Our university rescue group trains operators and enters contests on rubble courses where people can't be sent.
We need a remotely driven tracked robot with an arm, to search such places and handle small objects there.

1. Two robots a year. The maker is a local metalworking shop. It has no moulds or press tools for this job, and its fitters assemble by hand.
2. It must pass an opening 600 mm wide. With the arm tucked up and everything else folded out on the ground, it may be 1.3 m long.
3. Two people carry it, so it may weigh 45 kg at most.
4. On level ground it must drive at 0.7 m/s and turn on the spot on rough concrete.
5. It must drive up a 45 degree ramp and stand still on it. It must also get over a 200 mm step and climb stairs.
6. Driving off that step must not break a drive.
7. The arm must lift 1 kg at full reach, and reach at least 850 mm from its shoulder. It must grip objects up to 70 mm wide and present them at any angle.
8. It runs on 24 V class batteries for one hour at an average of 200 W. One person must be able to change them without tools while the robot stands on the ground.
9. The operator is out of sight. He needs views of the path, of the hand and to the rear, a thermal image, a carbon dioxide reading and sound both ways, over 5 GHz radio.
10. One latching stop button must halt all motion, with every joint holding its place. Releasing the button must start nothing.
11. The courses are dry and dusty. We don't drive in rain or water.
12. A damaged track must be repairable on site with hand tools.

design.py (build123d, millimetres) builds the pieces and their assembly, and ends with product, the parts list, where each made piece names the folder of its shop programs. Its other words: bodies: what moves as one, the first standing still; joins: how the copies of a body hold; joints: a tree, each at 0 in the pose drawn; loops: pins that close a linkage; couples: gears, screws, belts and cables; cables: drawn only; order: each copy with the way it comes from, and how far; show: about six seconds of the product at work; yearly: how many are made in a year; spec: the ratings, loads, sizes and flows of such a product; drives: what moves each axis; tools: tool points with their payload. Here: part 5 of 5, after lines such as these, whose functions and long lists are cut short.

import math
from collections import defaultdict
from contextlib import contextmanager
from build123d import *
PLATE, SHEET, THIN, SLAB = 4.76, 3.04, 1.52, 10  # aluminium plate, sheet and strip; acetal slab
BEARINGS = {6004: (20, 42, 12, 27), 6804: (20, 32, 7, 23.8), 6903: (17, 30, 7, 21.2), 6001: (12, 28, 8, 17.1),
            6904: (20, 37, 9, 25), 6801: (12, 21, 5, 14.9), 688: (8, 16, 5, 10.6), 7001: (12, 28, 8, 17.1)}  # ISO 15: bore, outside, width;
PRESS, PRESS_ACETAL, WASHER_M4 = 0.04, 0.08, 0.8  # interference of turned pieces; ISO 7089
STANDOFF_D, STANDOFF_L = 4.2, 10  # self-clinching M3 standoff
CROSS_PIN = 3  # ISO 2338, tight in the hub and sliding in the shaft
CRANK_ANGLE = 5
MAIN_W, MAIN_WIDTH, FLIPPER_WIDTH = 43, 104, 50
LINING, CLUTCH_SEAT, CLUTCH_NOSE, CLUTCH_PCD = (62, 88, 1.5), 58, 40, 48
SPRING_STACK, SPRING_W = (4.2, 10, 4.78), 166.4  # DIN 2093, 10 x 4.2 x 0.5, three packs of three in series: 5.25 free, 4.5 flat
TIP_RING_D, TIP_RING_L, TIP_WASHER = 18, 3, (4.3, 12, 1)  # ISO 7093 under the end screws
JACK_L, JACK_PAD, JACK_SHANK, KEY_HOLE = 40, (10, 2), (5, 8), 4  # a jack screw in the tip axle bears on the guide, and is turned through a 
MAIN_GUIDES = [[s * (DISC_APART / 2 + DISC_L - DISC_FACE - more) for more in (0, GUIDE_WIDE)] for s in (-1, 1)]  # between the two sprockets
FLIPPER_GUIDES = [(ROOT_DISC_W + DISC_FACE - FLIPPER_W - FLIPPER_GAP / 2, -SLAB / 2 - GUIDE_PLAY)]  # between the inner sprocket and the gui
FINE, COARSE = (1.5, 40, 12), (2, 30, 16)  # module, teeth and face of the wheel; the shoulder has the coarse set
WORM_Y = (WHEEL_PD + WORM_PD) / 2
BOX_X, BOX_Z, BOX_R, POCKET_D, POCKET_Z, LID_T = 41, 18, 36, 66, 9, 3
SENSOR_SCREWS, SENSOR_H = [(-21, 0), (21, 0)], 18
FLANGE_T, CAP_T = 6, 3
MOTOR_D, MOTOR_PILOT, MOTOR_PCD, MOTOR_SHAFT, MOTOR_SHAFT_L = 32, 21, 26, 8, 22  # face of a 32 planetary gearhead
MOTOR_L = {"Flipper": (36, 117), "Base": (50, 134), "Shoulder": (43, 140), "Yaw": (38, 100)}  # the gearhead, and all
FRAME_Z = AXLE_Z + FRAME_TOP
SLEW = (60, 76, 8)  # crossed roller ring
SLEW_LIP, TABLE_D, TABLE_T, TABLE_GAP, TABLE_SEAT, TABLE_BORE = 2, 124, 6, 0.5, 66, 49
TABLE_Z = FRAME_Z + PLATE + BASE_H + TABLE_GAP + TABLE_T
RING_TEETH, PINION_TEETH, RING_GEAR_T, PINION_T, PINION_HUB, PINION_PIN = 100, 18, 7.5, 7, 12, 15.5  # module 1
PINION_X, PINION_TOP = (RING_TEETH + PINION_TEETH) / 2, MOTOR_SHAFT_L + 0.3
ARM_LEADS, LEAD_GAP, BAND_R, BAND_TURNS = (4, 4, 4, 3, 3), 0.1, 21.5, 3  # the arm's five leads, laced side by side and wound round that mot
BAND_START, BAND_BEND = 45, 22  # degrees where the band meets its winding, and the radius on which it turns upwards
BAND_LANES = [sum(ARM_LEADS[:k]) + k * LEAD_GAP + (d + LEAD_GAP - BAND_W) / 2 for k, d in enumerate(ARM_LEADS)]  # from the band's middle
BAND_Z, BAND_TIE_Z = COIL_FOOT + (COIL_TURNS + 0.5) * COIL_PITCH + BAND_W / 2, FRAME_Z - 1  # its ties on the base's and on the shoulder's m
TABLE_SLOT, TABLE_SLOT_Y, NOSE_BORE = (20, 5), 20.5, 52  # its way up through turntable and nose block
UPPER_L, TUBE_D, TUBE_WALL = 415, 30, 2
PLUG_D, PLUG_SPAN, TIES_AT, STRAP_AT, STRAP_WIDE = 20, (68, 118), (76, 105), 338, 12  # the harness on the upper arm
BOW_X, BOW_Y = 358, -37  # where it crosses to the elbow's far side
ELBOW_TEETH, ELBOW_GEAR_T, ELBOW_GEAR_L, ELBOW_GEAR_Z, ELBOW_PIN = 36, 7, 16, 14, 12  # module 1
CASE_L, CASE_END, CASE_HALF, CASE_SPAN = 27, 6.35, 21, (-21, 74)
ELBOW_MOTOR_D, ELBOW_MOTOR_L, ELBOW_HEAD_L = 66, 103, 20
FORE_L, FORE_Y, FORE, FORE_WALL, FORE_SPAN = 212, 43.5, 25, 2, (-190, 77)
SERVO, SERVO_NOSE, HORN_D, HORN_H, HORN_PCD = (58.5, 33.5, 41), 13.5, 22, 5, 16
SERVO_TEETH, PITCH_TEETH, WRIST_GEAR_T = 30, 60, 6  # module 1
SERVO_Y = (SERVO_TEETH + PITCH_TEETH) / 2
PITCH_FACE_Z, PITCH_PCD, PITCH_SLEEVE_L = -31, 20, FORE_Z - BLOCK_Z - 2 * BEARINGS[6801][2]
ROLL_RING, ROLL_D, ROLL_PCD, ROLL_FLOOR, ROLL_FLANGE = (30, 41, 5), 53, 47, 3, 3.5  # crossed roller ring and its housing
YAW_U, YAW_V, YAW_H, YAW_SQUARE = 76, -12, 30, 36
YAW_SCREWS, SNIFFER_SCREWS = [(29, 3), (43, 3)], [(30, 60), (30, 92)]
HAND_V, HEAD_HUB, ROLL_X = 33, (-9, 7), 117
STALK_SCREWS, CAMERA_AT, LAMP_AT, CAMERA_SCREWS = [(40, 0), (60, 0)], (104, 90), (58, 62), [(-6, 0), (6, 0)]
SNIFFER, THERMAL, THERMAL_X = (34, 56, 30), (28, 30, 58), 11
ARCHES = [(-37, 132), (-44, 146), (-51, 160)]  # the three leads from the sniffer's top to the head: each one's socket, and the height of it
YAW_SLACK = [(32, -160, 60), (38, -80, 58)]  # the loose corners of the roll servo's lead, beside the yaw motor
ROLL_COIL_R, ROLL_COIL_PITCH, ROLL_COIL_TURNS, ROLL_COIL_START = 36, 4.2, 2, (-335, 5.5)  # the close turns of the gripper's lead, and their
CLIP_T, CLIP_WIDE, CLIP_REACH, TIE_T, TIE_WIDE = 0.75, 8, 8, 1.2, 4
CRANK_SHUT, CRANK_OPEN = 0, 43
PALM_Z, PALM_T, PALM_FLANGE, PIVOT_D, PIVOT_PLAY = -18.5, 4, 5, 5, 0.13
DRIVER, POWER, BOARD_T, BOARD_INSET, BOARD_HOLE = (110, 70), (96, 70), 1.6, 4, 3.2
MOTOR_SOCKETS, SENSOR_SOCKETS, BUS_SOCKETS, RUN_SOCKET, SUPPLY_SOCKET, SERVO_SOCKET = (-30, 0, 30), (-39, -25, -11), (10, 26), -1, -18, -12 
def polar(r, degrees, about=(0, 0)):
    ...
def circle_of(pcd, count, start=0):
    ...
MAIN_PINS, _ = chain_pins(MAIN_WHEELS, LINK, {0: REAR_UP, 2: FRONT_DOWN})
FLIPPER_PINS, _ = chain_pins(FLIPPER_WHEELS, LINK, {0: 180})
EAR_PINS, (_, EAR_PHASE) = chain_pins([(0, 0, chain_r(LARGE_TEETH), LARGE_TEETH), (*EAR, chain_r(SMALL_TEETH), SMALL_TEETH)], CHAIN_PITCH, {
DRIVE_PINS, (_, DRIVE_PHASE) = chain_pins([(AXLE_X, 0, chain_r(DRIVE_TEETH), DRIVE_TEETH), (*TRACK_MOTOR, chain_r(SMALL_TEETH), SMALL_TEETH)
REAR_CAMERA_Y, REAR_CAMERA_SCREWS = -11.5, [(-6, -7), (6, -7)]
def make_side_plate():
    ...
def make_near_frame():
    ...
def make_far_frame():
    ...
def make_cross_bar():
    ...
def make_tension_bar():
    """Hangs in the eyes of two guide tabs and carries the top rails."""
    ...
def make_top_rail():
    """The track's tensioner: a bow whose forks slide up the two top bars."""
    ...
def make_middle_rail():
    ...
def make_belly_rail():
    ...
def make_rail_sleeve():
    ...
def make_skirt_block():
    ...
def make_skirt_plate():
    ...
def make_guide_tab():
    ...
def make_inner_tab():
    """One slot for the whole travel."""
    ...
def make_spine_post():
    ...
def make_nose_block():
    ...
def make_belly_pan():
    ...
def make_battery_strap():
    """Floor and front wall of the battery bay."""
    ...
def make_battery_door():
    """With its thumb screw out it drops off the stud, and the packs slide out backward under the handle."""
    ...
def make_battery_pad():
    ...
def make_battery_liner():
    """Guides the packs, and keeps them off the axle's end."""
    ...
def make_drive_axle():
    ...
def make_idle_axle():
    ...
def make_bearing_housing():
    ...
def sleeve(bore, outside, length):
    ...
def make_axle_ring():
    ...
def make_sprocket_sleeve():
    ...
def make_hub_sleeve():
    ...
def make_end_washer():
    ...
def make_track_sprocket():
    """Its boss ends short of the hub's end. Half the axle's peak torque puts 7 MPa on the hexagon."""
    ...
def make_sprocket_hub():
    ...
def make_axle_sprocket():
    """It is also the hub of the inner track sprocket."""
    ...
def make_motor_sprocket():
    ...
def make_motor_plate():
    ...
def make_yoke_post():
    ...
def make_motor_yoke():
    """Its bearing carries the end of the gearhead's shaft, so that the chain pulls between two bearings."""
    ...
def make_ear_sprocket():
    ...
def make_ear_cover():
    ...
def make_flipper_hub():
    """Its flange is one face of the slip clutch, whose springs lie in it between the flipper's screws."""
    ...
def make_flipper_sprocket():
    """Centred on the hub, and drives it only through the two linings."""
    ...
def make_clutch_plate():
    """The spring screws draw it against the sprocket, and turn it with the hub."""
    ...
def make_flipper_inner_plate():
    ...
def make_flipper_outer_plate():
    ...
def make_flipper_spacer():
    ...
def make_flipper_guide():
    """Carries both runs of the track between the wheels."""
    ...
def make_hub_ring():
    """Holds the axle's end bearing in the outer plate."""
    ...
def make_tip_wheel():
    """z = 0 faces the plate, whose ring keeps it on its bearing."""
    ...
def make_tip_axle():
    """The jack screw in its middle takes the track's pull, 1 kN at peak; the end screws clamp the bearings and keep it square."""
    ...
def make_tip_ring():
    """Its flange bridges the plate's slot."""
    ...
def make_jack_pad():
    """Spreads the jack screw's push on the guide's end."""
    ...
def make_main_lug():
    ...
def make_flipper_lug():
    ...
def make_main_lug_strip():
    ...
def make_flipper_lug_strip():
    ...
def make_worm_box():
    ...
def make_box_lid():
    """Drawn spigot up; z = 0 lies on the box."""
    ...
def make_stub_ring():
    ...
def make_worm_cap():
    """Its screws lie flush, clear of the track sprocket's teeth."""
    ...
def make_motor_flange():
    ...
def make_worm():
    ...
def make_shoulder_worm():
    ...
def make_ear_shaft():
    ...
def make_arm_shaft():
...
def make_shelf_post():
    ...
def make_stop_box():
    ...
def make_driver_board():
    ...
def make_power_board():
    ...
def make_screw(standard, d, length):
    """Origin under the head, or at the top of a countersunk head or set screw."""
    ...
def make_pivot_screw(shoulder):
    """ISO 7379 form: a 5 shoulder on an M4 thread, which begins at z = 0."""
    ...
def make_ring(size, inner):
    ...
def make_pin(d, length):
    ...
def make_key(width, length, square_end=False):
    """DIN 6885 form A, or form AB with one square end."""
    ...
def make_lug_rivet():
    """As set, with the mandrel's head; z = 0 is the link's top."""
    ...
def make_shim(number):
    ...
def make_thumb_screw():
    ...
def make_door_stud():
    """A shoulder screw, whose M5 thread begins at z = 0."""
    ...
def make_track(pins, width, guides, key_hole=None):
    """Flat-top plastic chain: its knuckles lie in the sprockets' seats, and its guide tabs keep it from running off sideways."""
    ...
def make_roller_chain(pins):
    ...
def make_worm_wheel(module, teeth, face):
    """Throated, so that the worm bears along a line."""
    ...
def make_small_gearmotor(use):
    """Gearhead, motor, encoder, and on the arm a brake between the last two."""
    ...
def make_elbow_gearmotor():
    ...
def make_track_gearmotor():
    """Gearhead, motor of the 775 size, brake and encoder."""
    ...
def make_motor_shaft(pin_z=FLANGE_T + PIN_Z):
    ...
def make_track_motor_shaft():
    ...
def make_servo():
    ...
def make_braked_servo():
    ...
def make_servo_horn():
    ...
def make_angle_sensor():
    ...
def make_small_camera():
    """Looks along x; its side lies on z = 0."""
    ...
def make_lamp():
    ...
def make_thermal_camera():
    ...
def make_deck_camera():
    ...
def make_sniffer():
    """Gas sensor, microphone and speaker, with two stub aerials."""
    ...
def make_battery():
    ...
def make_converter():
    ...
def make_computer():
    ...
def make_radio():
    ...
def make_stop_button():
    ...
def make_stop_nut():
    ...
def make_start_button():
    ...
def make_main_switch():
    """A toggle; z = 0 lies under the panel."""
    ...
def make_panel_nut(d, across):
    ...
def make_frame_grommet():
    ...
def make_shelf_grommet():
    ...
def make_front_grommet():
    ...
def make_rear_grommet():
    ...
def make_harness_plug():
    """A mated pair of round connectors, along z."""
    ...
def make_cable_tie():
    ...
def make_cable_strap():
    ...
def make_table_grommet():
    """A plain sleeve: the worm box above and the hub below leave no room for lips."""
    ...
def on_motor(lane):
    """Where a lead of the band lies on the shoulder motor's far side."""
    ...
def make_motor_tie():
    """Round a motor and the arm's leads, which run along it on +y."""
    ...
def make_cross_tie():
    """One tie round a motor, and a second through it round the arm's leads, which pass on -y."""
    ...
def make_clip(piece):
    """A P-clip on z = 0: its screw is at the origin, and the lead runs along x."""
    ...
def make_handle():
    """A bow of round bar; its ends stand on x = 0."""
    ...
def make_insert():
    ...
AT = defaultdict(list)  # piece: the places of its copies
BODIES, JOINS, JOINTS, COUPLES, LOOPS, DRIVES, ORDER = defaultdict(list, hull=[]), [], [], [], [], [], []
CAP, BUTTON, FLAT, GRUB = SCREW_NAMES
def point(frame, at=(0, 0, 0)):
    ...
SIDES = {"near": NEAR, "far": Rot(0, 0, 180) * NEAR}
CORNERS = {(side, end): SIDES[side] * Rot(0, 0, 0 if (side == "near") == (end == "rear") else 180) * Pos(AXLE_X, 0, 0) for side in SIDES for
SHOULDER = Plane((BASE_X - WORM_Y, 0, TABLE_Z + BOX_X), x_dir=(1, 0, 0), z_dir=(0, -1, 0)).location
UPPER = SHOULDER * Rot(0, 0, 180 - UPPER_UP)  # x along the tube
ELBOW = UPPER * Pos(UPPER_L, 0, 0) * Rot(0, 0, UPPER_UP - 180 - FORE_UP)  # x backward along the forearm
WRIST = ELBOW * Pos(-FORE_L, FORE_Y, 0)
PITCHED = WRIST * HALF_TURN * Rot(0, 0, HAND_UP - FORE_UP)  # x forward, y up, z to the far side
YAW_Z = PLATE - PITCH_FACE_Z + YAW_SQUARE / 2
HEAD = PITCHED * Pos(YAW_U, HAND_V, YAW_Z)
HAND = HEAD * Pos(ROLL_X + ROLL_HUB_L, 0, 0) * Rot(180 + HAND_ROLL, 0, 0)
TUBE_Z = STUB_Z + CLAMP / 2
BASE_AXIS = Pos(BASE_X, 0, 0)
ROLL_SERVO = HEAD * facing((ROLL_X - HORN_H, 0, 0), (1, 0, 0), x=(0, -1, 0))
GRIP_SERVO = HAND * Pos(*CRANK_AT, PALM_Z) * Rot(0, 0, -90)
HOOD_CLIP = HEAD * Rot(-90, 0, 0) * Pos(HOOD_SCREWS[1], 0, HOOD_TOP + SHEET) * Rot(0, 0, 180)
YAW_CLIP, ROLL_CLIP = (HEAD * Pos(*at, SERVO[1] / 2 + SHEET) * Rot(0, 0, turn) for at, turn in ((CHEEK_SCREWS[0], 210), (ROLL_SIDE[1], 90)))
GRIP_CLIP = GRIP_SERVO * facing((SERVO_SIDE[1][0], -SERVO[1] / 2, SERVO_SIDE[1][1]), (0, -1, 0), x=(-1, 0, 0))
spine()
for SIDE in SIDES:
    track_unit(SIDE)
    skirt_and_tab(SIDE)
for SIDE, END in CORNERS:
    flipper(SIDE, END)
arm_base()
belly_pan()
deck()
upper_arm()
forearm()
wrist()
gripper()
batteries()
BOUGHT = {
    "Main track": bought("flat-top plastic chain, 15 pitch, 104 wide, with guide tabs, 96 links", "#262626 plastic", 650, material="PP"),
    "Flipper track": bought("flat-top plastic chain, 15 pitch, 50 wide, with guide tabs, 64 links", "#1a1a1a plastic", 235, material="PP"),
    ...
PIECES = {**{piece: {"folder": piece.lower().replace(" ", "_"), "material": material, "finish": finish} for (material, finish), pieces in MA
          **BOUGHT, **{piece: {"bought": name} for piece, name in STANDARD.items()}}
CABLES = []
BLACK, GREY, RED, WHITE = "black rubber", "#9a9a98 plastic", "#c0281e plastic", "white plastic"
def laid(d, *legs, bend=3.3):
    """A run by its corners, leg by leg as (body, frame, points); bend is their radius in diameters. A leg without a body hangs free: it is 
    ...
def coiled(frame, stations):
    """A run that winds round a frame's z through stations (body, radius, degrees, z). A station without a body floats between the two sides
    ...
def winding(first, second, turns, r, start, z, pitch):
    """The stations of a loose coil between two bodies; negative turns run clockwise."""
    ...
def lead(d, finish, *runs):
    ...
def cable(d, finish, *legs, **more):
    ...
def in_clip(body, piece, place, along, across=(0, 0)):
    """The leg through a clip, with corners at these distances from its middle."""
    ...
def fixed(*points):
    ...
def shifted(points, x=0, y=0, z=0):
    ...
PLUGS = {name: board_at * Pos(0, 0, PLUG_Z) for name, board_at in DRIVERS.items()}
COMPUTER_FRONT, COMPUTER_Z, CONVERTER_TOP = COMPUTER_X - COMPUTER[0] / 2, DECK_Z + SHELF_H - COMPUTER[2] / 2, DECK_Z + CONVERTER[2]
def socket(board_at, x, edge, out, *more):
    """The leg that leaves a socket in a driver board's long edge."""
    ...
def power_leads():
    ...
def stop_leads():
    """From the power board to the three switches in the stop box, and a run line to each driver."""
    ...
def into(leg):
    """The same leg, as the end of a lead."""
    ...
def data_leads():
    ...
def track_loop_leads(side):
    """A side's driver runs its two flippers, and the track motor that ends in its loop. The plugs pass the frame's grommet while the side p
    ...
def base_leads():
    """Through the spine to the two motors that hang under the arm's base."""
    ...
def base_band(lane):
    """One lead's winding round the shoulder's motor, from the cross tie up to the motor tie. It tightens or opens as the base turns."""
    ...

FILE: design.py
def arm_harness():
    """Five leads cross the base's joint as a band wound round the shoulder's motor, and come up through the turntable; four go round behind the shoulder to the plug on the upper arm."""
    board_at, band_y = PLUGS["arm"], -MOTOR_D / 2 - TIE_T - max(ARM_LEADS) / 2
    # For each lead: where it starts, its corners in the spine, and where it rises or drops to its place in the band.
    starts = [(socket(board_at, MOTOR_SOCKETS[2], 1, 30), [(-200, -30, 48)], (-200, -30)),
              (("hull", board_at, [(1 - DRIVER[0] / 2, SERVO_SOCKET, 0), (-65, SERVO_SOCKET, 0)]), [], (-200, -25)),
              (fixed((COMPUTER_FRONT, -24, 238), (17, -24, 238)), [(17, -26, 172), (-100, -31, 172), (-197, -27, 172)], (-199, band_y)),
              (socket(board_at, SENSOR_SOCKETS[2], -1, 20), [(-203, -12, 167)], (-203, band_y)),
              (socket(board_at, SENSOR_SOCKETS[1], -1, 16), [(-207, -5, 163)], (-207, band_y))]
    square = [(-2.1, -2.1), (2.1, -2.1), (-2.1, 2.1), (2.1, 2.1)]
    plug_y = -(TUBE_D + PLUG_D) / 2
    for k, (d, lane, (start, spine_run, riser)) in enumerate(zip(ARM_LEADS, BAND_LANES, starts)):
        level, z = BAND_Z + lane, TABLE_Z + 14 + 4.2 * k
        to_band = laid(d, start, fixed(*spine_run, (*riser, level)),
                       ("hull", BASE_AXIS, [(PINION_X + 6, band_y, level), (PINION_X - 9, band_y, level), (*polar(BAND_R, BAND_START), level)]))[:-1]
        through_hub = "turntable", BASE_AXIS, [(*on_motor(lane), BAND_TIE_Z), (*on_motor(lane), FRAME_Z + PLATE + 3), (lane, TABLE_SLOT_Y, TABLE_Z - TABLE_T - 4), (lane, TABLE_SLOT_Y, z), (lane, 52, z)]
        if k == 4:
            onward = [("turntable", SHOULDER, [(0, 0, -52), (0, 0, -BOX_Z - SENSOR_H)])]
        else:
            y, w = square[k]
            onward = [("turntable", BASE_AXIS, [(40, 52, z), (68, 24, z), (68, -20, z - 3), (34, -46, z - 10)]),
                      ("turntable", SHOULDER, shifted([(15, -14, 90)], y=2 * y + w)), (None, SHOULDER, [(-30, -5, 100)]),
                      ("upper arm", UPPER, shifted([(25, plug_y, 84), (42, plug_y, TUBE_Z), (PLUG_SPAN[0], plug_y, TUBE_Z)], 0, y, w))]
        lead(d, BLACK, to_band, base_band(lane), laid(d, through_hub, *onward)[1:])
    # Above the strap they bow out behind the tube and cross side by side, between the folded elbow's gear case and the straight forearm's tail.
    up_the_tube = [("upper arm", UPPER, [*shifted([(PLUG_SPAN[1], plug_y, TUBE_Z), (140, plug_y, TUBE_Z), (185, -11, TUBE_Z - 17.5)], 0, y, w),
                                         *shifted([(0, y - 11, TUBE_Z - 19 + w - y / 3), (0, BOW_Y, 20 - w / 2), (0, BOW_Y, w - 50)], BOW_X + 2 * y + w), (400, y - 4, w - 52)])
                   for y, w in square]
    motor_x = -BOX_X - 2 * CASE_END - CASE_L - ELBOW_MOTOR_L + 18
    cable(4, BLACK, up_the_tube[0], ("forearm", ELBOW, [(-10, 8, -54), (motor_x, WORM_Y - ELBOW_TEETH, -54), (motor_x, WORM_Y - ELBOW_TEETH, -ELBOW_MOTOR_D / 2)]))
    cable(3, BLACK, up_the_tube[3], ("forearm", ELBOW, [(0, 0, -48), (0, 0, -BOX_Z - SENSOR_H)]))
    port = SERVO[0] - SERVO_NOSE - 4
    pitch_port = lambda side, out: ("forearm", WRIST, [(port + out, SERVO_Y + side, 17), (port, SERVO_Y + side, 17)])
    cable(4, BLACK, up_the_tube[1], ("forearm", ELBOW, [(0, 14, -54), (-85, 66, -35)]), pitch_port(-5, 35))
    hub_z = -PITCH_FACE_Z + PLATE
    cable(4, BLACK, up_the_tube[2], ("forearm", ELBOW, [(-4, 12, -50), (-150, 45, -50), (10 - FORE_L, FORE_Y, -52)]), ("wrist", PITCHED, [(6, 20, 52), (6, 62, 52), (21, 62, 52)]))
    cable(3, BLACK, ("wrist", PITCHED, [(21, 72, 58), (0, 72, 58), (0, 14, 58)]),
          ("forearm", ELBOW, [(14 - FORE_L, FORE_Y + 4, -58), (-120, 58, -40), (-100, 58, 38), (FORE_SPAN[1] - 15, 58, 38), (FORE_SPAN[1] + 17, 70, 38), (FORE_SPAN[1] + 17, FORE_Y + REAR_CAMERA_Y + 11, 38)]))
    motor_end = YAW_V - FLANGE_T - MOTOR_L["Yaw"][1] + 18
    cable(4, BLACK, ("forearm", WRIST, pitch_port(5, 22)[2][::-1] + [(port + 22, -8, -46), (12, 4, -46)]),
          ("wrist", PITCHED, [(8, -16, 48), (40, motor_end, YAW_Z), (YAW_U - MOTOR_D / 2, motor_end, YAW_Z)]))
    roll_port = lambda side, out: ("head", HEAD, [(ROLL_X - HORN_H - 33, -port, side), (ROLL_X - HORN_H - 33, -port - out, side)])
    # The roll servo's lead hangs in a loop from the yaw motor's screwed plug to a clip on the far cheek, away from the elbow's motor.
    cable(4, BLACK, ("wrist", PITCHED, shifted([(MOTOR_D / 2, 0, 0), (32, 0, 0)], YAW_U, motor_end, YAW_Z)), (None, HEAD, YAW_SLACK),
          in_clip("head", "Lead clip M4", YAW_CLIP, (16, -29)), ("head", HEAD, [(79, -port - 25, 24)]), into(roll_port(-5, 25)), bend=3.5)
    # The gripper's lead is a coiled cord of three turns round the roll axis, between a clip on the far cheek and one on the gripper's servo.
    over_servo = [("head", 29, -140, -14), ("head", ROLL_COIL_R, -205, -7), ("head", ROLL_COIL_R, -275, 2)]
    lead(4, BLACK, laid(4, roll_port(5, 18), ("head", HEAD, [(96, -port - 18, 28)]), in_clip("head", "Lead clip M3", ROLL_CLIP, (-12, CLIP_WIDE / 2))),
         coiled(ROLL_SERVO, over_servo + winding("head", "hand", -ROLL_COIL_TURNS, ROLL_COIL_R, *ROLL_COIL_START, ROLL_COIL_PITCH)),
         laid(4, in_clip("hand", "Lead clip M3", GRIP_CLIP, (CLIP_WIDE / 2, -52)), ("hand", GRIP_SERVO, [(port + 18, 5, -33), (port, 5, -33)])))
    # The leads of thermal camera, lamp and stalk camera arch over the yaw axis, from the sniffer's screwed plugs to a clip on the hood.
    (_, a), (_, b) = SNIFFER_SCREWS
    ends = [[(33, 74, 34), (THERMAL_X, 44, 30), (THERMAL_X, 44, THERMAL[1] / 2)], [(*LAMP_AT, 26), (*LAMP_AT, 3.25)], [(*CAMERA_AT, 22), (*CAMERA_AT, 5.25)]]
    for k, ((x, top), across, end) in enumerate(zip(ARCHES, circle_of(3.5, 3, 90)[::-1], ends)):
        cable(3, BLACK, ("wrist", PITCHED, shifted([(0, 0, 0), (0, 6 + 4 * k, 0)], YAW_U + x, (a + b + SNIFFER[1]) / 2, hub_z + SNIFFER[2] - 5)), (None, HEAD, [(x, top, 7)]),
              in_clip("head", "Bundle clip", HOOD_CLIP, (14 - 1.5 * k, -15), across), ("head", HEAD, end), bend=3.5)


power_leads()
stop_leads()
data_leads()
for SIDE in SIDES:
    track_loop_leads(SIDE)
base_leads()
arm_harness()


def placed(piece, shape):
    return [shape.moved(place) for place in AT[piece]]


def flippers(front, rear):
    return {f"{side} {end} flipper": front if end == "front" else rear for side, end in CORNERS}


def tracks(near, far):
    return {"near rear axle": near, "far rear axle": far}


if __name__ == "__main__":
    assembly = Compound(children=[
        *placed("Near frame", make_near_frame()),  # Near frame
        *placed("Driver board", make_driver_board()),  # Driver board
        *placed("Bearing housing", make_bearing_housing()),  # Bearing housing
        *placed("Top rail", make_top_rail()),  # Top rail
        *placed("Belly rail", make_belly_rail()),  # Belly rail
        *placed("Middle rail", make_middle_rail()),  # Middle rail
        *placed("Cross bar", make_cross_bar()),  # Cross bar
        *placed("Tension bar", make_tension_bar()),  # Tension bar
        *placed("Battery liner", make_battery_liner()),  # Battery liner
        *placed("Idle axle", make_idle_axle()),  # Idle axle
        *placed("End washer", make_end_washer()),  # End washer
        *placed("Drive axle", make_drive_axle()),  # Drive axle
        *placed("Axle ring", make_axle_ring()),  # Axle ring
        *placed("Axle sprocket", make_axle_sprocket()),  # Axle sprocket
        *placed("Motor sprocket", make_motor_sprocket()),  # Motor sprocket
        *placed("Motor plate", make_motor_plate()),  # Motor plate
        *placed("Yoke post", make_yoke_post()),  # Yoke post
        *placed("Motor yoke", make_motor_yoke()),  # Motor yoke
        *placed("Spine post", make_spine_post()),  # Spine post
        *placed("Battery strap", make_battery_strap()),  # Battery strap
        *placed("Battery door", make_battery_door()),  # Battery door
        *placed("Battery pad", make_battery_pad()),  # Battery pad
        *placed("Nose block", make_nose_block()),  # Nose block
        *placed("Far frame", make_far_frame()),  # Far frame
        *placed("Belly pan", make_belly_pan()),  # Belly pan
        *placed("Track sprocket", make_track_sprocket()),  # Track sprocket
        *placed("Sprocket hub", make_sprocket_hub()),  # Sprocket hub
        *placed("Sprocket sleeve", make_sprocket_sleeve()),  # Sprocket sleeve
        *placed("Side plate", make_side_plate()),  # Side plate
        *placed("Worm box", make_worm_box()),  # Worm box
        *placed("Motor flange", make_motor_flange()),  # Motor flange
        *placed("Worm", make_worm()),  # Worm
        *placed("Shoulder worm", make_shoulder_worm()),  # Shoulder worm
        *placed("Worm cap", make_worm_cap()),  # Worm cap
        *placed("Ear shaft", make_ear_shaft()),  # Ear shaft
        *placed("Box lid", make_box_lid()),  # Box lid
        *placed("Stub ring", make_stub_ring()),  # Stub ring
        *placed("Main lug", make_main_lug()),  # Main lug
        *placed("Main lug strip", make_main_lug_strip()),  # Main lug strip
        *placed("Skirt block", make_skirt_block()),  # Skirt block
        *placed("Skirt plate", make_skirt_plate()),  # Skirt plate
        *placed("Guide tab", make_guide_tab()),  # Guide tab
        *placed("Inner tab", make_inner_tab()),  # Inner tab
        *placed("Rail sleeve", make_rail_sleeve()),  # Rail sleeve
        *placed("Flipper hub", make_flipper_hub()),  # Flipper hub
        *placed("Flipper sprocket", make_flipper_sprocket()),  # Flipper sprocket
        *placed("Clutch plate", make_clutch_plate()),  # Clutch plate
        *placed("Hub sleeve", make_hub_sleeve()),  # Hub sleeve
        *placed("Ear sprocket", make_ear_sprocket()),  # Ear sprocket
        *placed("Ear cover", make_ear_cover()),  # Ear cover
        *placed("Flipper inner plate", make_flipper_inner_plate()),  # Flipper inner plate
        *placed("Flipper spacer", make_flipper_spacer()),  # Flipper spacer
        *placed("Flipper guide", make_flipper_guide()),  # Flipper guide
        *placed("Tip wheel", make_tip_wheel()),  # Tip wheel
        *placed("Tip axle", make_tip_axle()),  # Tip axle
        *placed("Tip ring", make_tip_ring()),  # Tip ring
        *placed("Jack pad", make_jack_pad()),  # Jack pad
        *placed("Flipper outer plate", make_flipper_outer_plate()),  # Flipper outer plate
        *placed("Hub ring", make_hub_ring()),  # Hub ring
        *placed("Flipper lug", make_flipper_lug()),  # Flipper lug
        *placed("Flipper lug strip", make_flipper_lug_strip()),  # Flipper lug strip
        *placed("Arm base", make_arm_base()),  # Arm base
        *placed("Base floor", make_base_floor()),  # Base floor
        *placed("Base pinion", make_base_pinion()),  # Base pinion
        *placed("Turntable", make_turntable()),  # Turntable
        *placed("Ring gear", make_ring_gear()),  # Ring gear
        *placed("Arm shaft", make_arm_shaft()),  # Arm shaft
        *placed("Race keeper", make_race_keeper()),  # Race keeper
        *placed("Pinion cover", make_pinion_cover()),  # Pinion cover
        *placed("Deck", make_deck()),  # Deck
        *placed("Camera mast", make_camera_mast()),  # Camera mast
        *placed("Shelf post", make_shelf_post()),  # Shelf post
        *placed("Power board", make_power_board()),  # Power board
        *placed("Shelf", make_shelf()),  # Shelf
        *placed("Stop box", make_stop_box()),  # Stop box
        *placed("Upper tube", make_upper_tube()),  # Upper tube
        *placed("Tube clamp", make_tube_clamp()),  # Tube clamp
        *placed("Gear stub", make_gear_stub()),  # Gear stub
        *placed("Case floor", make_case_floor()),  # Case floor
        *placed("Elbow gear", make_elbow_gear()),  # Elbow gear
        *placed("Gear case", make_gear_case()),  # Gear case
        *placed("Case lid", make_case_lid()),  # Case lid
        *placed("Elbow plate", make_elbow_plate()),  # Elbow plate
        *placed("Forearm tube", make_forearm_tube()),  # Forearm tube
        *placed("Tube bush", make_tube_bush()),  # Tube bush
        *placed("End plug", make_end_plug()),  # End plug
        *placed("Wrist block", make_wrist_block()),  # Wrist block
        *placed("Pitch sleeve", make_pitch_sleeve()),  # Pitch sleeve
        *placed("Servo gear", make_servo_gear()),  # Servo gear
        *placed("Pinion bridge", make_pinion_bridge()),  # Pinion bridge
        *placed("Pitch gear", make_pitch_gear()),  # Pitch gear
        *placed("Cable plate", make_cable_plate()),  # Cable plate
        *placed("Pitch plate", make_pitch_plate()),  # Pitch plate
        *placed("Yaw block", make_yaw_block()),  # Yaw block
        *placed("Yaw shaft", make_yaw_shaft()),  # Yaw shaft
        *placed("Yaw cap", make_yaw_cap()),  # Yaw cap
        *placed("Wrist head", make_wrist_head()),  # Wrist head
        *placed("Camera hood", make_camera_hood()),  # Camera hood
        *placed("Wrist cheek", make_wrist_cheek()),  # Wrist cheek

        *placed("Roll housing", make_roll_housing()),  # Roll housing
        *placed("Roll keeper", make_roll_keeper()),  # Roll keeper
        *placed("Roll hub", make_roll_hub()),  # Roll hub
        *placed("Camera stalk", make_camera_stalk()),  # Camera stalk
        *placed("Palm", make_palm()),  # Palm
        *placed("Finger crank", make_finger_crank()),  # Finger crank
        *placed("Finger link", make_finger_link()),  # Finger link
        *placed("Finger", make_finger()),  # Finger
        *placed("Finger jaw", make_finger_jaw()),  # Finger jaw
        *placed("Finger pad", make_finger_pad()),  # Finger pad
        *placed("Finger gear", make_finger_gear()),  # Finger gear
        *placed("Frame grommet", make_frame_grommet()),  # Frame grommet
        *placed("Standoff", sleeve(3, STANDOFF_D, STANDOFF_L)),  # Standoff
        *placed("Track gearmotor", make_track_gearmotor()),  # Track gearmotor
        *placed("Track motor shaft", make_track_motor_shaft()),  # Track motor shaft
        *placed("Drive chain", make_roller_chain(DRIVE_PINS)),  # Drive chain
        *placed("Battery", make_battery()),  # Battery
        *placed("Thumb screw", make_thumb_screw()),  # Thumb screw
        *placed("Door stud", make_door_stud()),  # Door stud
        *placed("Clutch lining", sleeve(*LINING)),  # Clutch lining
        *placed("Disc spring stack", sleeve(*SPRING_STACK)),  # Disc spring stack
        *placed("Tip washer", sleeve(*TIP_WASHER)),  # Tip washer
        *placed("Flipper gearmotor", make_small_gearmotor("Flipper")),  # Flipper gearmotor
        *placed("Flipper motor shaft", make_motor_shaft()),  # Flipper motor shaft
        *placed("Magnet", make_pin(6, 3)),  # Magnet
        *placed("Worm wheel", make_worm_wheel(*FINE)),  # Worm wheel
        *placed("Shoulder wheel", make_worm_wheel(*COARSE)),  # Shoulder wheel
        *placed("Angle sensor", make_angle_sensor()),  # Angle sensor
        *placed("Shims 6001", make_shim(6001)),  # Shims 6001
        *placed("Shims 6903", make_shim(6903)),  # Shims 6903
        *placed("Shims 6904", make_shim(6904)),  # Shims 6904
        *placed("Main track", make_track(MAIN_PINS, MAIN_WIDTH, MAIN_GUIDES)),  # Main track
        *placed("Ear chain", make_roller_chain(EAR_PINS)),  # Ear chain
        *placed("Flipper track", make_track(FLIPPER_PINS, FLIPPER_WIDTH, FLIPPER_GUIDES, KEY_HOLE)),  # Flipper track
        *placed("Lug rivet", make_lug_rivet()),  # Lug rivet
        *placed("Roller ring inner race", make_ring((*SLEW, 67), inner=True)),  # Roller ring inner race
        *placed("Roller ring outer race", make_ring((*SLEW, 67), inner=False)),  # Roller ring outer race
        *placed("Roll ring inner race", make_ring((*ROLL_RING, 35), inner=True)),  # Roll ring inner race
        *placed("Roll ring outer race", make_ring((*ROLL_RING, 35), inner=False)),  # Roll ring outer race
        *placed("Base gearmotor", make_small_gearmotor("Base")),  # Base gearmotor
        *placed("Base motor shaft", make_motor_shaft(PINION_TOP - PINION_PIN)),  # Base motor shaft
        *placed("Shoulder gearmotor", make_small_gearmotor("Shoulder")),  # Shoulder gearmotor
        *placed("Shoulder motor shaft", make_motor_shaft()),  # Shoulder motor shaft
        *placed("Front grommet", make_front_grommet()),  # Front grommet
        *placed("Rear grommet", make_rear_grommet()),  # Rear grommet
        *placed("Handle", make_handle()),  # Handle
        *placed("Deck camera", make_deck_camera()),  # Deck camera
        *placed("Converter", make_converter()),  # Converter
        *placed("Shelf grommet", make_shelf_grommet()),  # Shelf grommet
        *placed("Radio", make_radio()),  # Radio
        *placed("Insert", make_insert()),  # Insert
        *placed("Stop button", make_stop_button()),  # Stop button
        *placed("Stop nut", make_stop_nut()),  # Stop nut
        *placed("Start button", make_start_button()),  # Start button
        *placed("Start nut", sleeve(12, 15, 3)),  # Start nut
        *placed("Main switch", make_main_switch()),  # Main switch
        *placed("Switch nut", make_panel_nut(6, 8)),  # Switch nut
        *placed("Computer", make_computer()),  # Computer
        *placed("Harness plug", make_harness_plug()),  # Harness plug
        *placed("Cable tie", make_cable_tie()),  # Cable tie
        *placed("Cable strap", make_cable_strap()),  # Cable strap
        *placed("Table grommet", make_table_grommet()),  # Table grommet
        *placed("Motor tie", make_motor_tie()),  # Motor tie
        *placed("Cross tie", make_cross_tie()),  # Cross tie
        *placed("Lead clip M3", make_clip("Lead clip M3")),  # Lead clip M3
        *placed("Lead clip M4", make_clip("Lead clip M4")),  # Lead clip M4
        *placed("Bundle clip", make_clip("Bundle clip")),  # Bundle clip
        *placed("Elbow gearmotor", make_elbow_gearmotor()),  # Elbow gearmotor
        *placed("Elbow motor shaft", make_motor_shaft(2 * CASE_END + CASE_L - ELBOW_GEAR_Z - ELBOW_PIN)),  # Elbow motor shaft
        *placed("Washer", sleeve(4.3, 9, WASHER_M4)),  # Washer
        *placed("Small camera", make_small_camera()),  # Small camera
        *placed("Servo", make_servo()),  # Servo
        *placed("Servo horn", make_servo_horn()),  # Servo horn
        *placed("Braked servo", make_braked_servo()),  # Braked servo
        *placed("Braked servo horn", make_servo_horn()),  # Braked servo horn
        *placed("Wide washer", sleeve(5.3, 15, 1.2)),  # Wide washer
        *placed("Yaw gearmotor", make_small_gearmotor("Yaw")),  # Yaw gearmotor
        *placed("Yaw motor shaft", make_motor_shaft()),  # Yaw motor shaft
        *placed("Sniffer", make_sniffer()),  # Sniffer
        *placed("Dowel pin", make_pin(4, 32)),  # Dowel pin
        *placed("Cross pin 3x12", make_pin(CROSS_PIN, 12)),  # Cross pin 3x12
        *placed("Cross pin 3x16", make_pin(CROSS_PIN, 16)),  # Cross pin 3x16
        *placed("Thermal camera", make_thermal_camera()),  # Thermal camera
        *placed("Lamp", make_lamp()),  # Lamp
        *placed("Pivot screw", make_pivot_screw(SHEET + 2 * PIVOT_PLAY)),  # Pivot screw
        *placed("Long pivot screw", make_pivot_screw(WRIST_GEAR_T + SHEET + 2 * PIVOT_PLAY)),  # Long pivot screw
        *placed("Bearing 6001 inner ring", make_ring(BEARINGS[6001], inner=True)),  # Bearing 6001 inner ring
        *placed("Bearing 6001 outer ring", make_ring(BEARINGS[6001], inner=False)),  # Bearing 6001 outer ring
        *placed("Bearing 6004 inner ring", make_ring(BEARINGS[6004], inner=True)),  # Bearing 6004 inner ring
        *placed("Bearing 6004 outer ring", make_ring(BEARINGS[6004], inner=False)),  # Bearing 6004 outer ring
        *placed("Bearing 6801 inner ring", make_ring(BEARINGS[6801], inner=True)),  # Bearing 6801 inner ring
        *placed("Bearing 6801 outer ring", make_ring(BEARINGS[6801], inner=False)),  # Bearing 6801 outer ring
        *placed("Bearing 6804 inner ring", make_ring(BEARINGS[6804], inner=True)),  # Bearing 6804 inner ring
        *placed("Bearing 6804 outer ring", make_ring(BEARINGS[6804], inner=False)),  # Bearing 6804 outer ring
        *placed("Bearing 688 inner ring", make_ring(BEARINGS[688], inner=True)),  # Bearing 688 inner ring
        *placed("Bearing 688 outer ring", make_ring(BEARINGS[688], inner=False)),  # Bearing 688 outer ring
        *placed("Bearing 6903 inner ring", make_ring(BEARINGS[6903], inner=True)),  # Bearing 6903 inner ring
        *placed("Bearing 6903 outer ring", make_ring(BEARINGS[6903], inner=False)),  # Bearing 6903 outer ring
        *placed("Bearing 6904 inner ring", make_ring(BEARINGS[6904], inner=True)),  # Bearing 6904 inner ring
        *placed("Bearing 6904 outer ring", make_ring(BEARINGS[6904], inner=False)),  # Bearing 6904 outer ring
        *placed("Bearing 7001 inner ring", make_ring(BEARINGS[7001], inner=True)),  # Bearing 7001 inner ring
        *placed("Bearing 7001 outer ring", make_ring(BEARINGS[7001], inner=False)),  # Bearing 7001 outer ring
        *placed("Key 6x6x18", make_key(6, 18)),  # Key 6x6x18
        *placed("Key 6x6x25", make_key(6, 25)),  # Key 6x6x25
        *placed("Key 6x6x36", make_key(6, 36)),  # Key 6x6x36
        *placed("Stub key 6x6x14", make_key(6, 14, square_end=True)),  # Stub key 6x6x14
        *placed("Stub key 6x6x25", make_key(6, 25, square_end=True)),  # Stub key 6x6x25
        *placed("Button screw M2.5x8", make_screw(BUTTON, 2.5, 8)),  # Button screw M2.5x8
        *placed("Button screw M3x8", make_screw(BUTTON, 3, 8)),  # Button screw M3x8
        *placed("Button screw M3x10", make_screw(BUTTON, 3, 10)),  # Button screw M3x10
        *placed("Button screw M4x8", make_screw(BUTTON, 4, 8)),  # Button screw M4x8
        *placed("Button screw M4x10", make_screw(BUTTON, 4, 10)),  # Button screw M4x10
        *placed("Button screw M4x12", make_screw(BUTTON, 4, 12)),  # Button screw M4x12
        *placed("Button screw M4x14", make_screw(BUTTON, 4, 14)),  # Button screw M4x14
        *placed("Button screw M4x25", make_screw(BUTTON, 4, 25)),  # Button screw M4x25
        *placed("Button screw M4x30", make_screw(BUTTON, 4, 30)),  # Button screw M4x30
        *placed("Button screw M4x40", make_screw(BUTTON, 4, 40)),  # Button screw M4x40
        *placed("Button screw M5x10", make_screw(BUTTON, 5, 10)),  # Button screw M5x10
        *placed("Cap screw M2.5x8", make_screw(CAP, 2.5, 8)),  # Cap screw M2.5x8
        *placed("Cap screw M2.5x10", make_screw(CAP, 2.5, 10)),  # Cap screw M2.5x10
        *placed("Cap screw M2.5x12", make_screw(CAP, 2.5, 12)),  # Cap screw M2.5x12
        *placed("Cap screw M2.5x18", make_screw(CAP, 2.5, 18)),  # Cap screw M2.5x18
        *placed("Cap screw M3x6", make_screw(CAP, 3, 6)),  # Cap screw M3x6
        *placed("Cap screw M3x8", make_screw(CAP, 3, 8)),  # Cap screw M3x8
        *placed("Cap screw M3x12", make_screw(CAP, 3, 12)),  # Cap screw M3x12
        *placed("Cap screw M3x20", make_screw(CAP, 3, 20)),  # Cap screw M3x20
        *placed("Cap screw M3x38", make_screw(CAP, 3, 38)),  # Cap screw M3x38
        *placed("Cap screw M4x12", make_screw(CAP, 4, 12)),  # Cap screw M4x12
        *placed("Cap screw M4x16", make_screw(CAP, 4, 16)),  # Cap screw M4x16
        *placed("Cap screw M4x20", make_screw(CAP, 4, 20)),  # Cap screw M4x20
        *placed("Cap screw M5x30", make_screw(CAP, 5, 30)),  # Cap screw M5x30
        *placed("Cap screw M5x35", make_screw(CAP, 5, 35)),  # Cap screw M5x35
        *placed("Countersunk screw M2.5x8", make_screw(FLAT, 2.5, 8)),  # Countersunk screw M2.5x8
        *placed("Countersunk screw M2.5x10", make_screw(FLAT, 2.5, 10)),  # Countersunk screw M2.5x10
        *placed("Countersunk screw M3x6", make_screw(FLAT, 3, 6)),  # Countersunk screw M3x6
        *placed("Countersunk screw M3x8", make_screw(FLAT, 3, 8)),  # Countersunk screw M3x8
        *placed("Countersunk screw M3x10", make_screw(FLAT, 3, 10)),  # Countersunk screw M3x10
        *placed("Countersunk screw M3x12", make_screw(FLAT, 3, 12)),  # Countersunk screw M3x12
        *placed("Countersunk screw M3x14", make_screw(FLAT, 3, 14)),  # Countersunk screw M3x14
        *placed("Countersunk screw M4x8", make_screw(FLAT, 4, 8)),  # Countersunk screw M4x8
        *placed("Countersunk screw M4x12", make_screw(FLAT, 4, 12)),  # Countersunk screw M4x12
        *placed("Countersunk screw M4x16", make_screw(FLAT, 4, 16)),  # Countersunk screw M4x16
        *placed("Countersunk screw M5x12", make_screw(FLAT, 5, 12)),  # Countersunk screw M5x12
        *placed("Countersunk screw M5x16", make_screw(FLAT, 5, 16)),  # Countersunk screw M5x16
        *placed("Set screw M4x5", make_screw(GRUB, 4, 5)),  # Set screw M4x5
        *placed("Set screw M5x40", make_screw(GRUB, 5, JACK_L)),  # Set screw M5x40
    ])

product = {
    "name": "Tracked rescue robot with arm",
    "yearly": 2,
    "pieces": PIECES,
    "bodies": dict(BODIES),
    "joins": JOINS,
    "joints": JOINTS,
    "loops": LOOPS,
    "couples": COUPLES,
    "drives": DRIVES,
    # With the arm level and forward, the weight lies ahead of the short belly: the hull then stands on its front flippers, whose tips reach 530 forward.
    "tools": [{"on": "Palm-1", "at": point(HAND, (140, 0, 0)), "payload_kg": 1}],
    # Rails: two 22.2 V 6 Ah packs, which are never joined; each charges and feeds a motor rail of its own, through a 70 A relay.
    #   Motor rail A, 24 V 22.5 A (45 A peak): the far driver, on a 30 A fuse.
    #   Motor rail B, 24 V 34.5 A (66 A peak): the near driver on a 30 A fuse, the arm driver on a 15 A fuse. Each driver has two 4 mm2 cores.
    #   Logic rail, 12 V 5 A: the converter, fed from the fuller pack through a 5 A fuse, a diode and the main switch; it feeds the computer, and through it radio, cameras, lamp and the bus.
    #   Run line, 24 V 0.2 A: from the main switch through the stop button and two latch relays to the large relays' coils, and by a lead of its own to each driver.
    #   Each driver board makes 5 V 1 A from the bus for its controller, encoders and angle sensors.
    # Near and far driver: a track motor (13.5 A, 27 A peak) with its brake, two flipper motors (4.5 A, 9 A peak), two angle sensors. A motor's lead carries its encoder and brake (0.3 A).
    # Arm driver: base, shoulder and elbow motors (3 A at most, 6 A peak), three brakes, two angle sensors, and the 24 V servo bus (3 A) to pitch, yaw, roll and gripper in a chain.
    # Stop: each contact of the button drops a latch relay of its own, and either relay cuts the run line. That opens both rails, and on each driver it blocks the bridges
    #   and cuts the brakes' current without the controller, so a motor that is driven downhill can't hold its rail up. The springs close the brakes of tracks, base, shoulder, elbow, pitch, yaw and gripper.
    #   Releasing the button starts nothing. The start button beside it works only after both latch relays have dropped; while it is held the rails charge, and then the relays close.
    # The angle sensors and the base's encoder count whole turns without power, so every axis knows its place at the start.
    # The three driver boards are alike, so the servo socket and a sensor socket of the near and far one stay empty.
    # The sniffer is the hub for the arm's three cameras and the lamp.
    "cables": CABLES,  # plugs, the band's lacing and the ties along fixed runs are not drawn; loops and coils are free from one tie, clip or plug to the next, and each half is drawn on the nearer link
    "order": ORDER,
    "show": [{"move": {**flippers(40, -55), **tracks(180, 180), "shoulder": 20, "elbow": -35, "wrist pitch": -15, "gripper": CRANK_OPEN - CRANK_ANGLE}, "seconds": 1.3},
             {"move": {**tracks(90, 270), "base": 50, "wrist yaw": -45}, "seconds": 1},
             {"move": {**flippers(0, -55), "base": 0, "wrist yaw": 0, "shoulder": -10, "elbow": 5, "wrist pitch": -4}, "seconds": 1.3},
             {"move": {"gripper": 0}, "seconds": 0.5},
             {"move": {"hand roll": -180}, "seconds": 0.9},
             {"move": {**flippers(0, 0), **tracks(0, 0), "shoulder": 0, "elbow": 0, "wrist pitch": 0, "hand roll": 0}, "seconds": 1.2}],
    "spec": {"grams": 35000, "volts": 24, "watts": 200, "run_hours": 1},
}
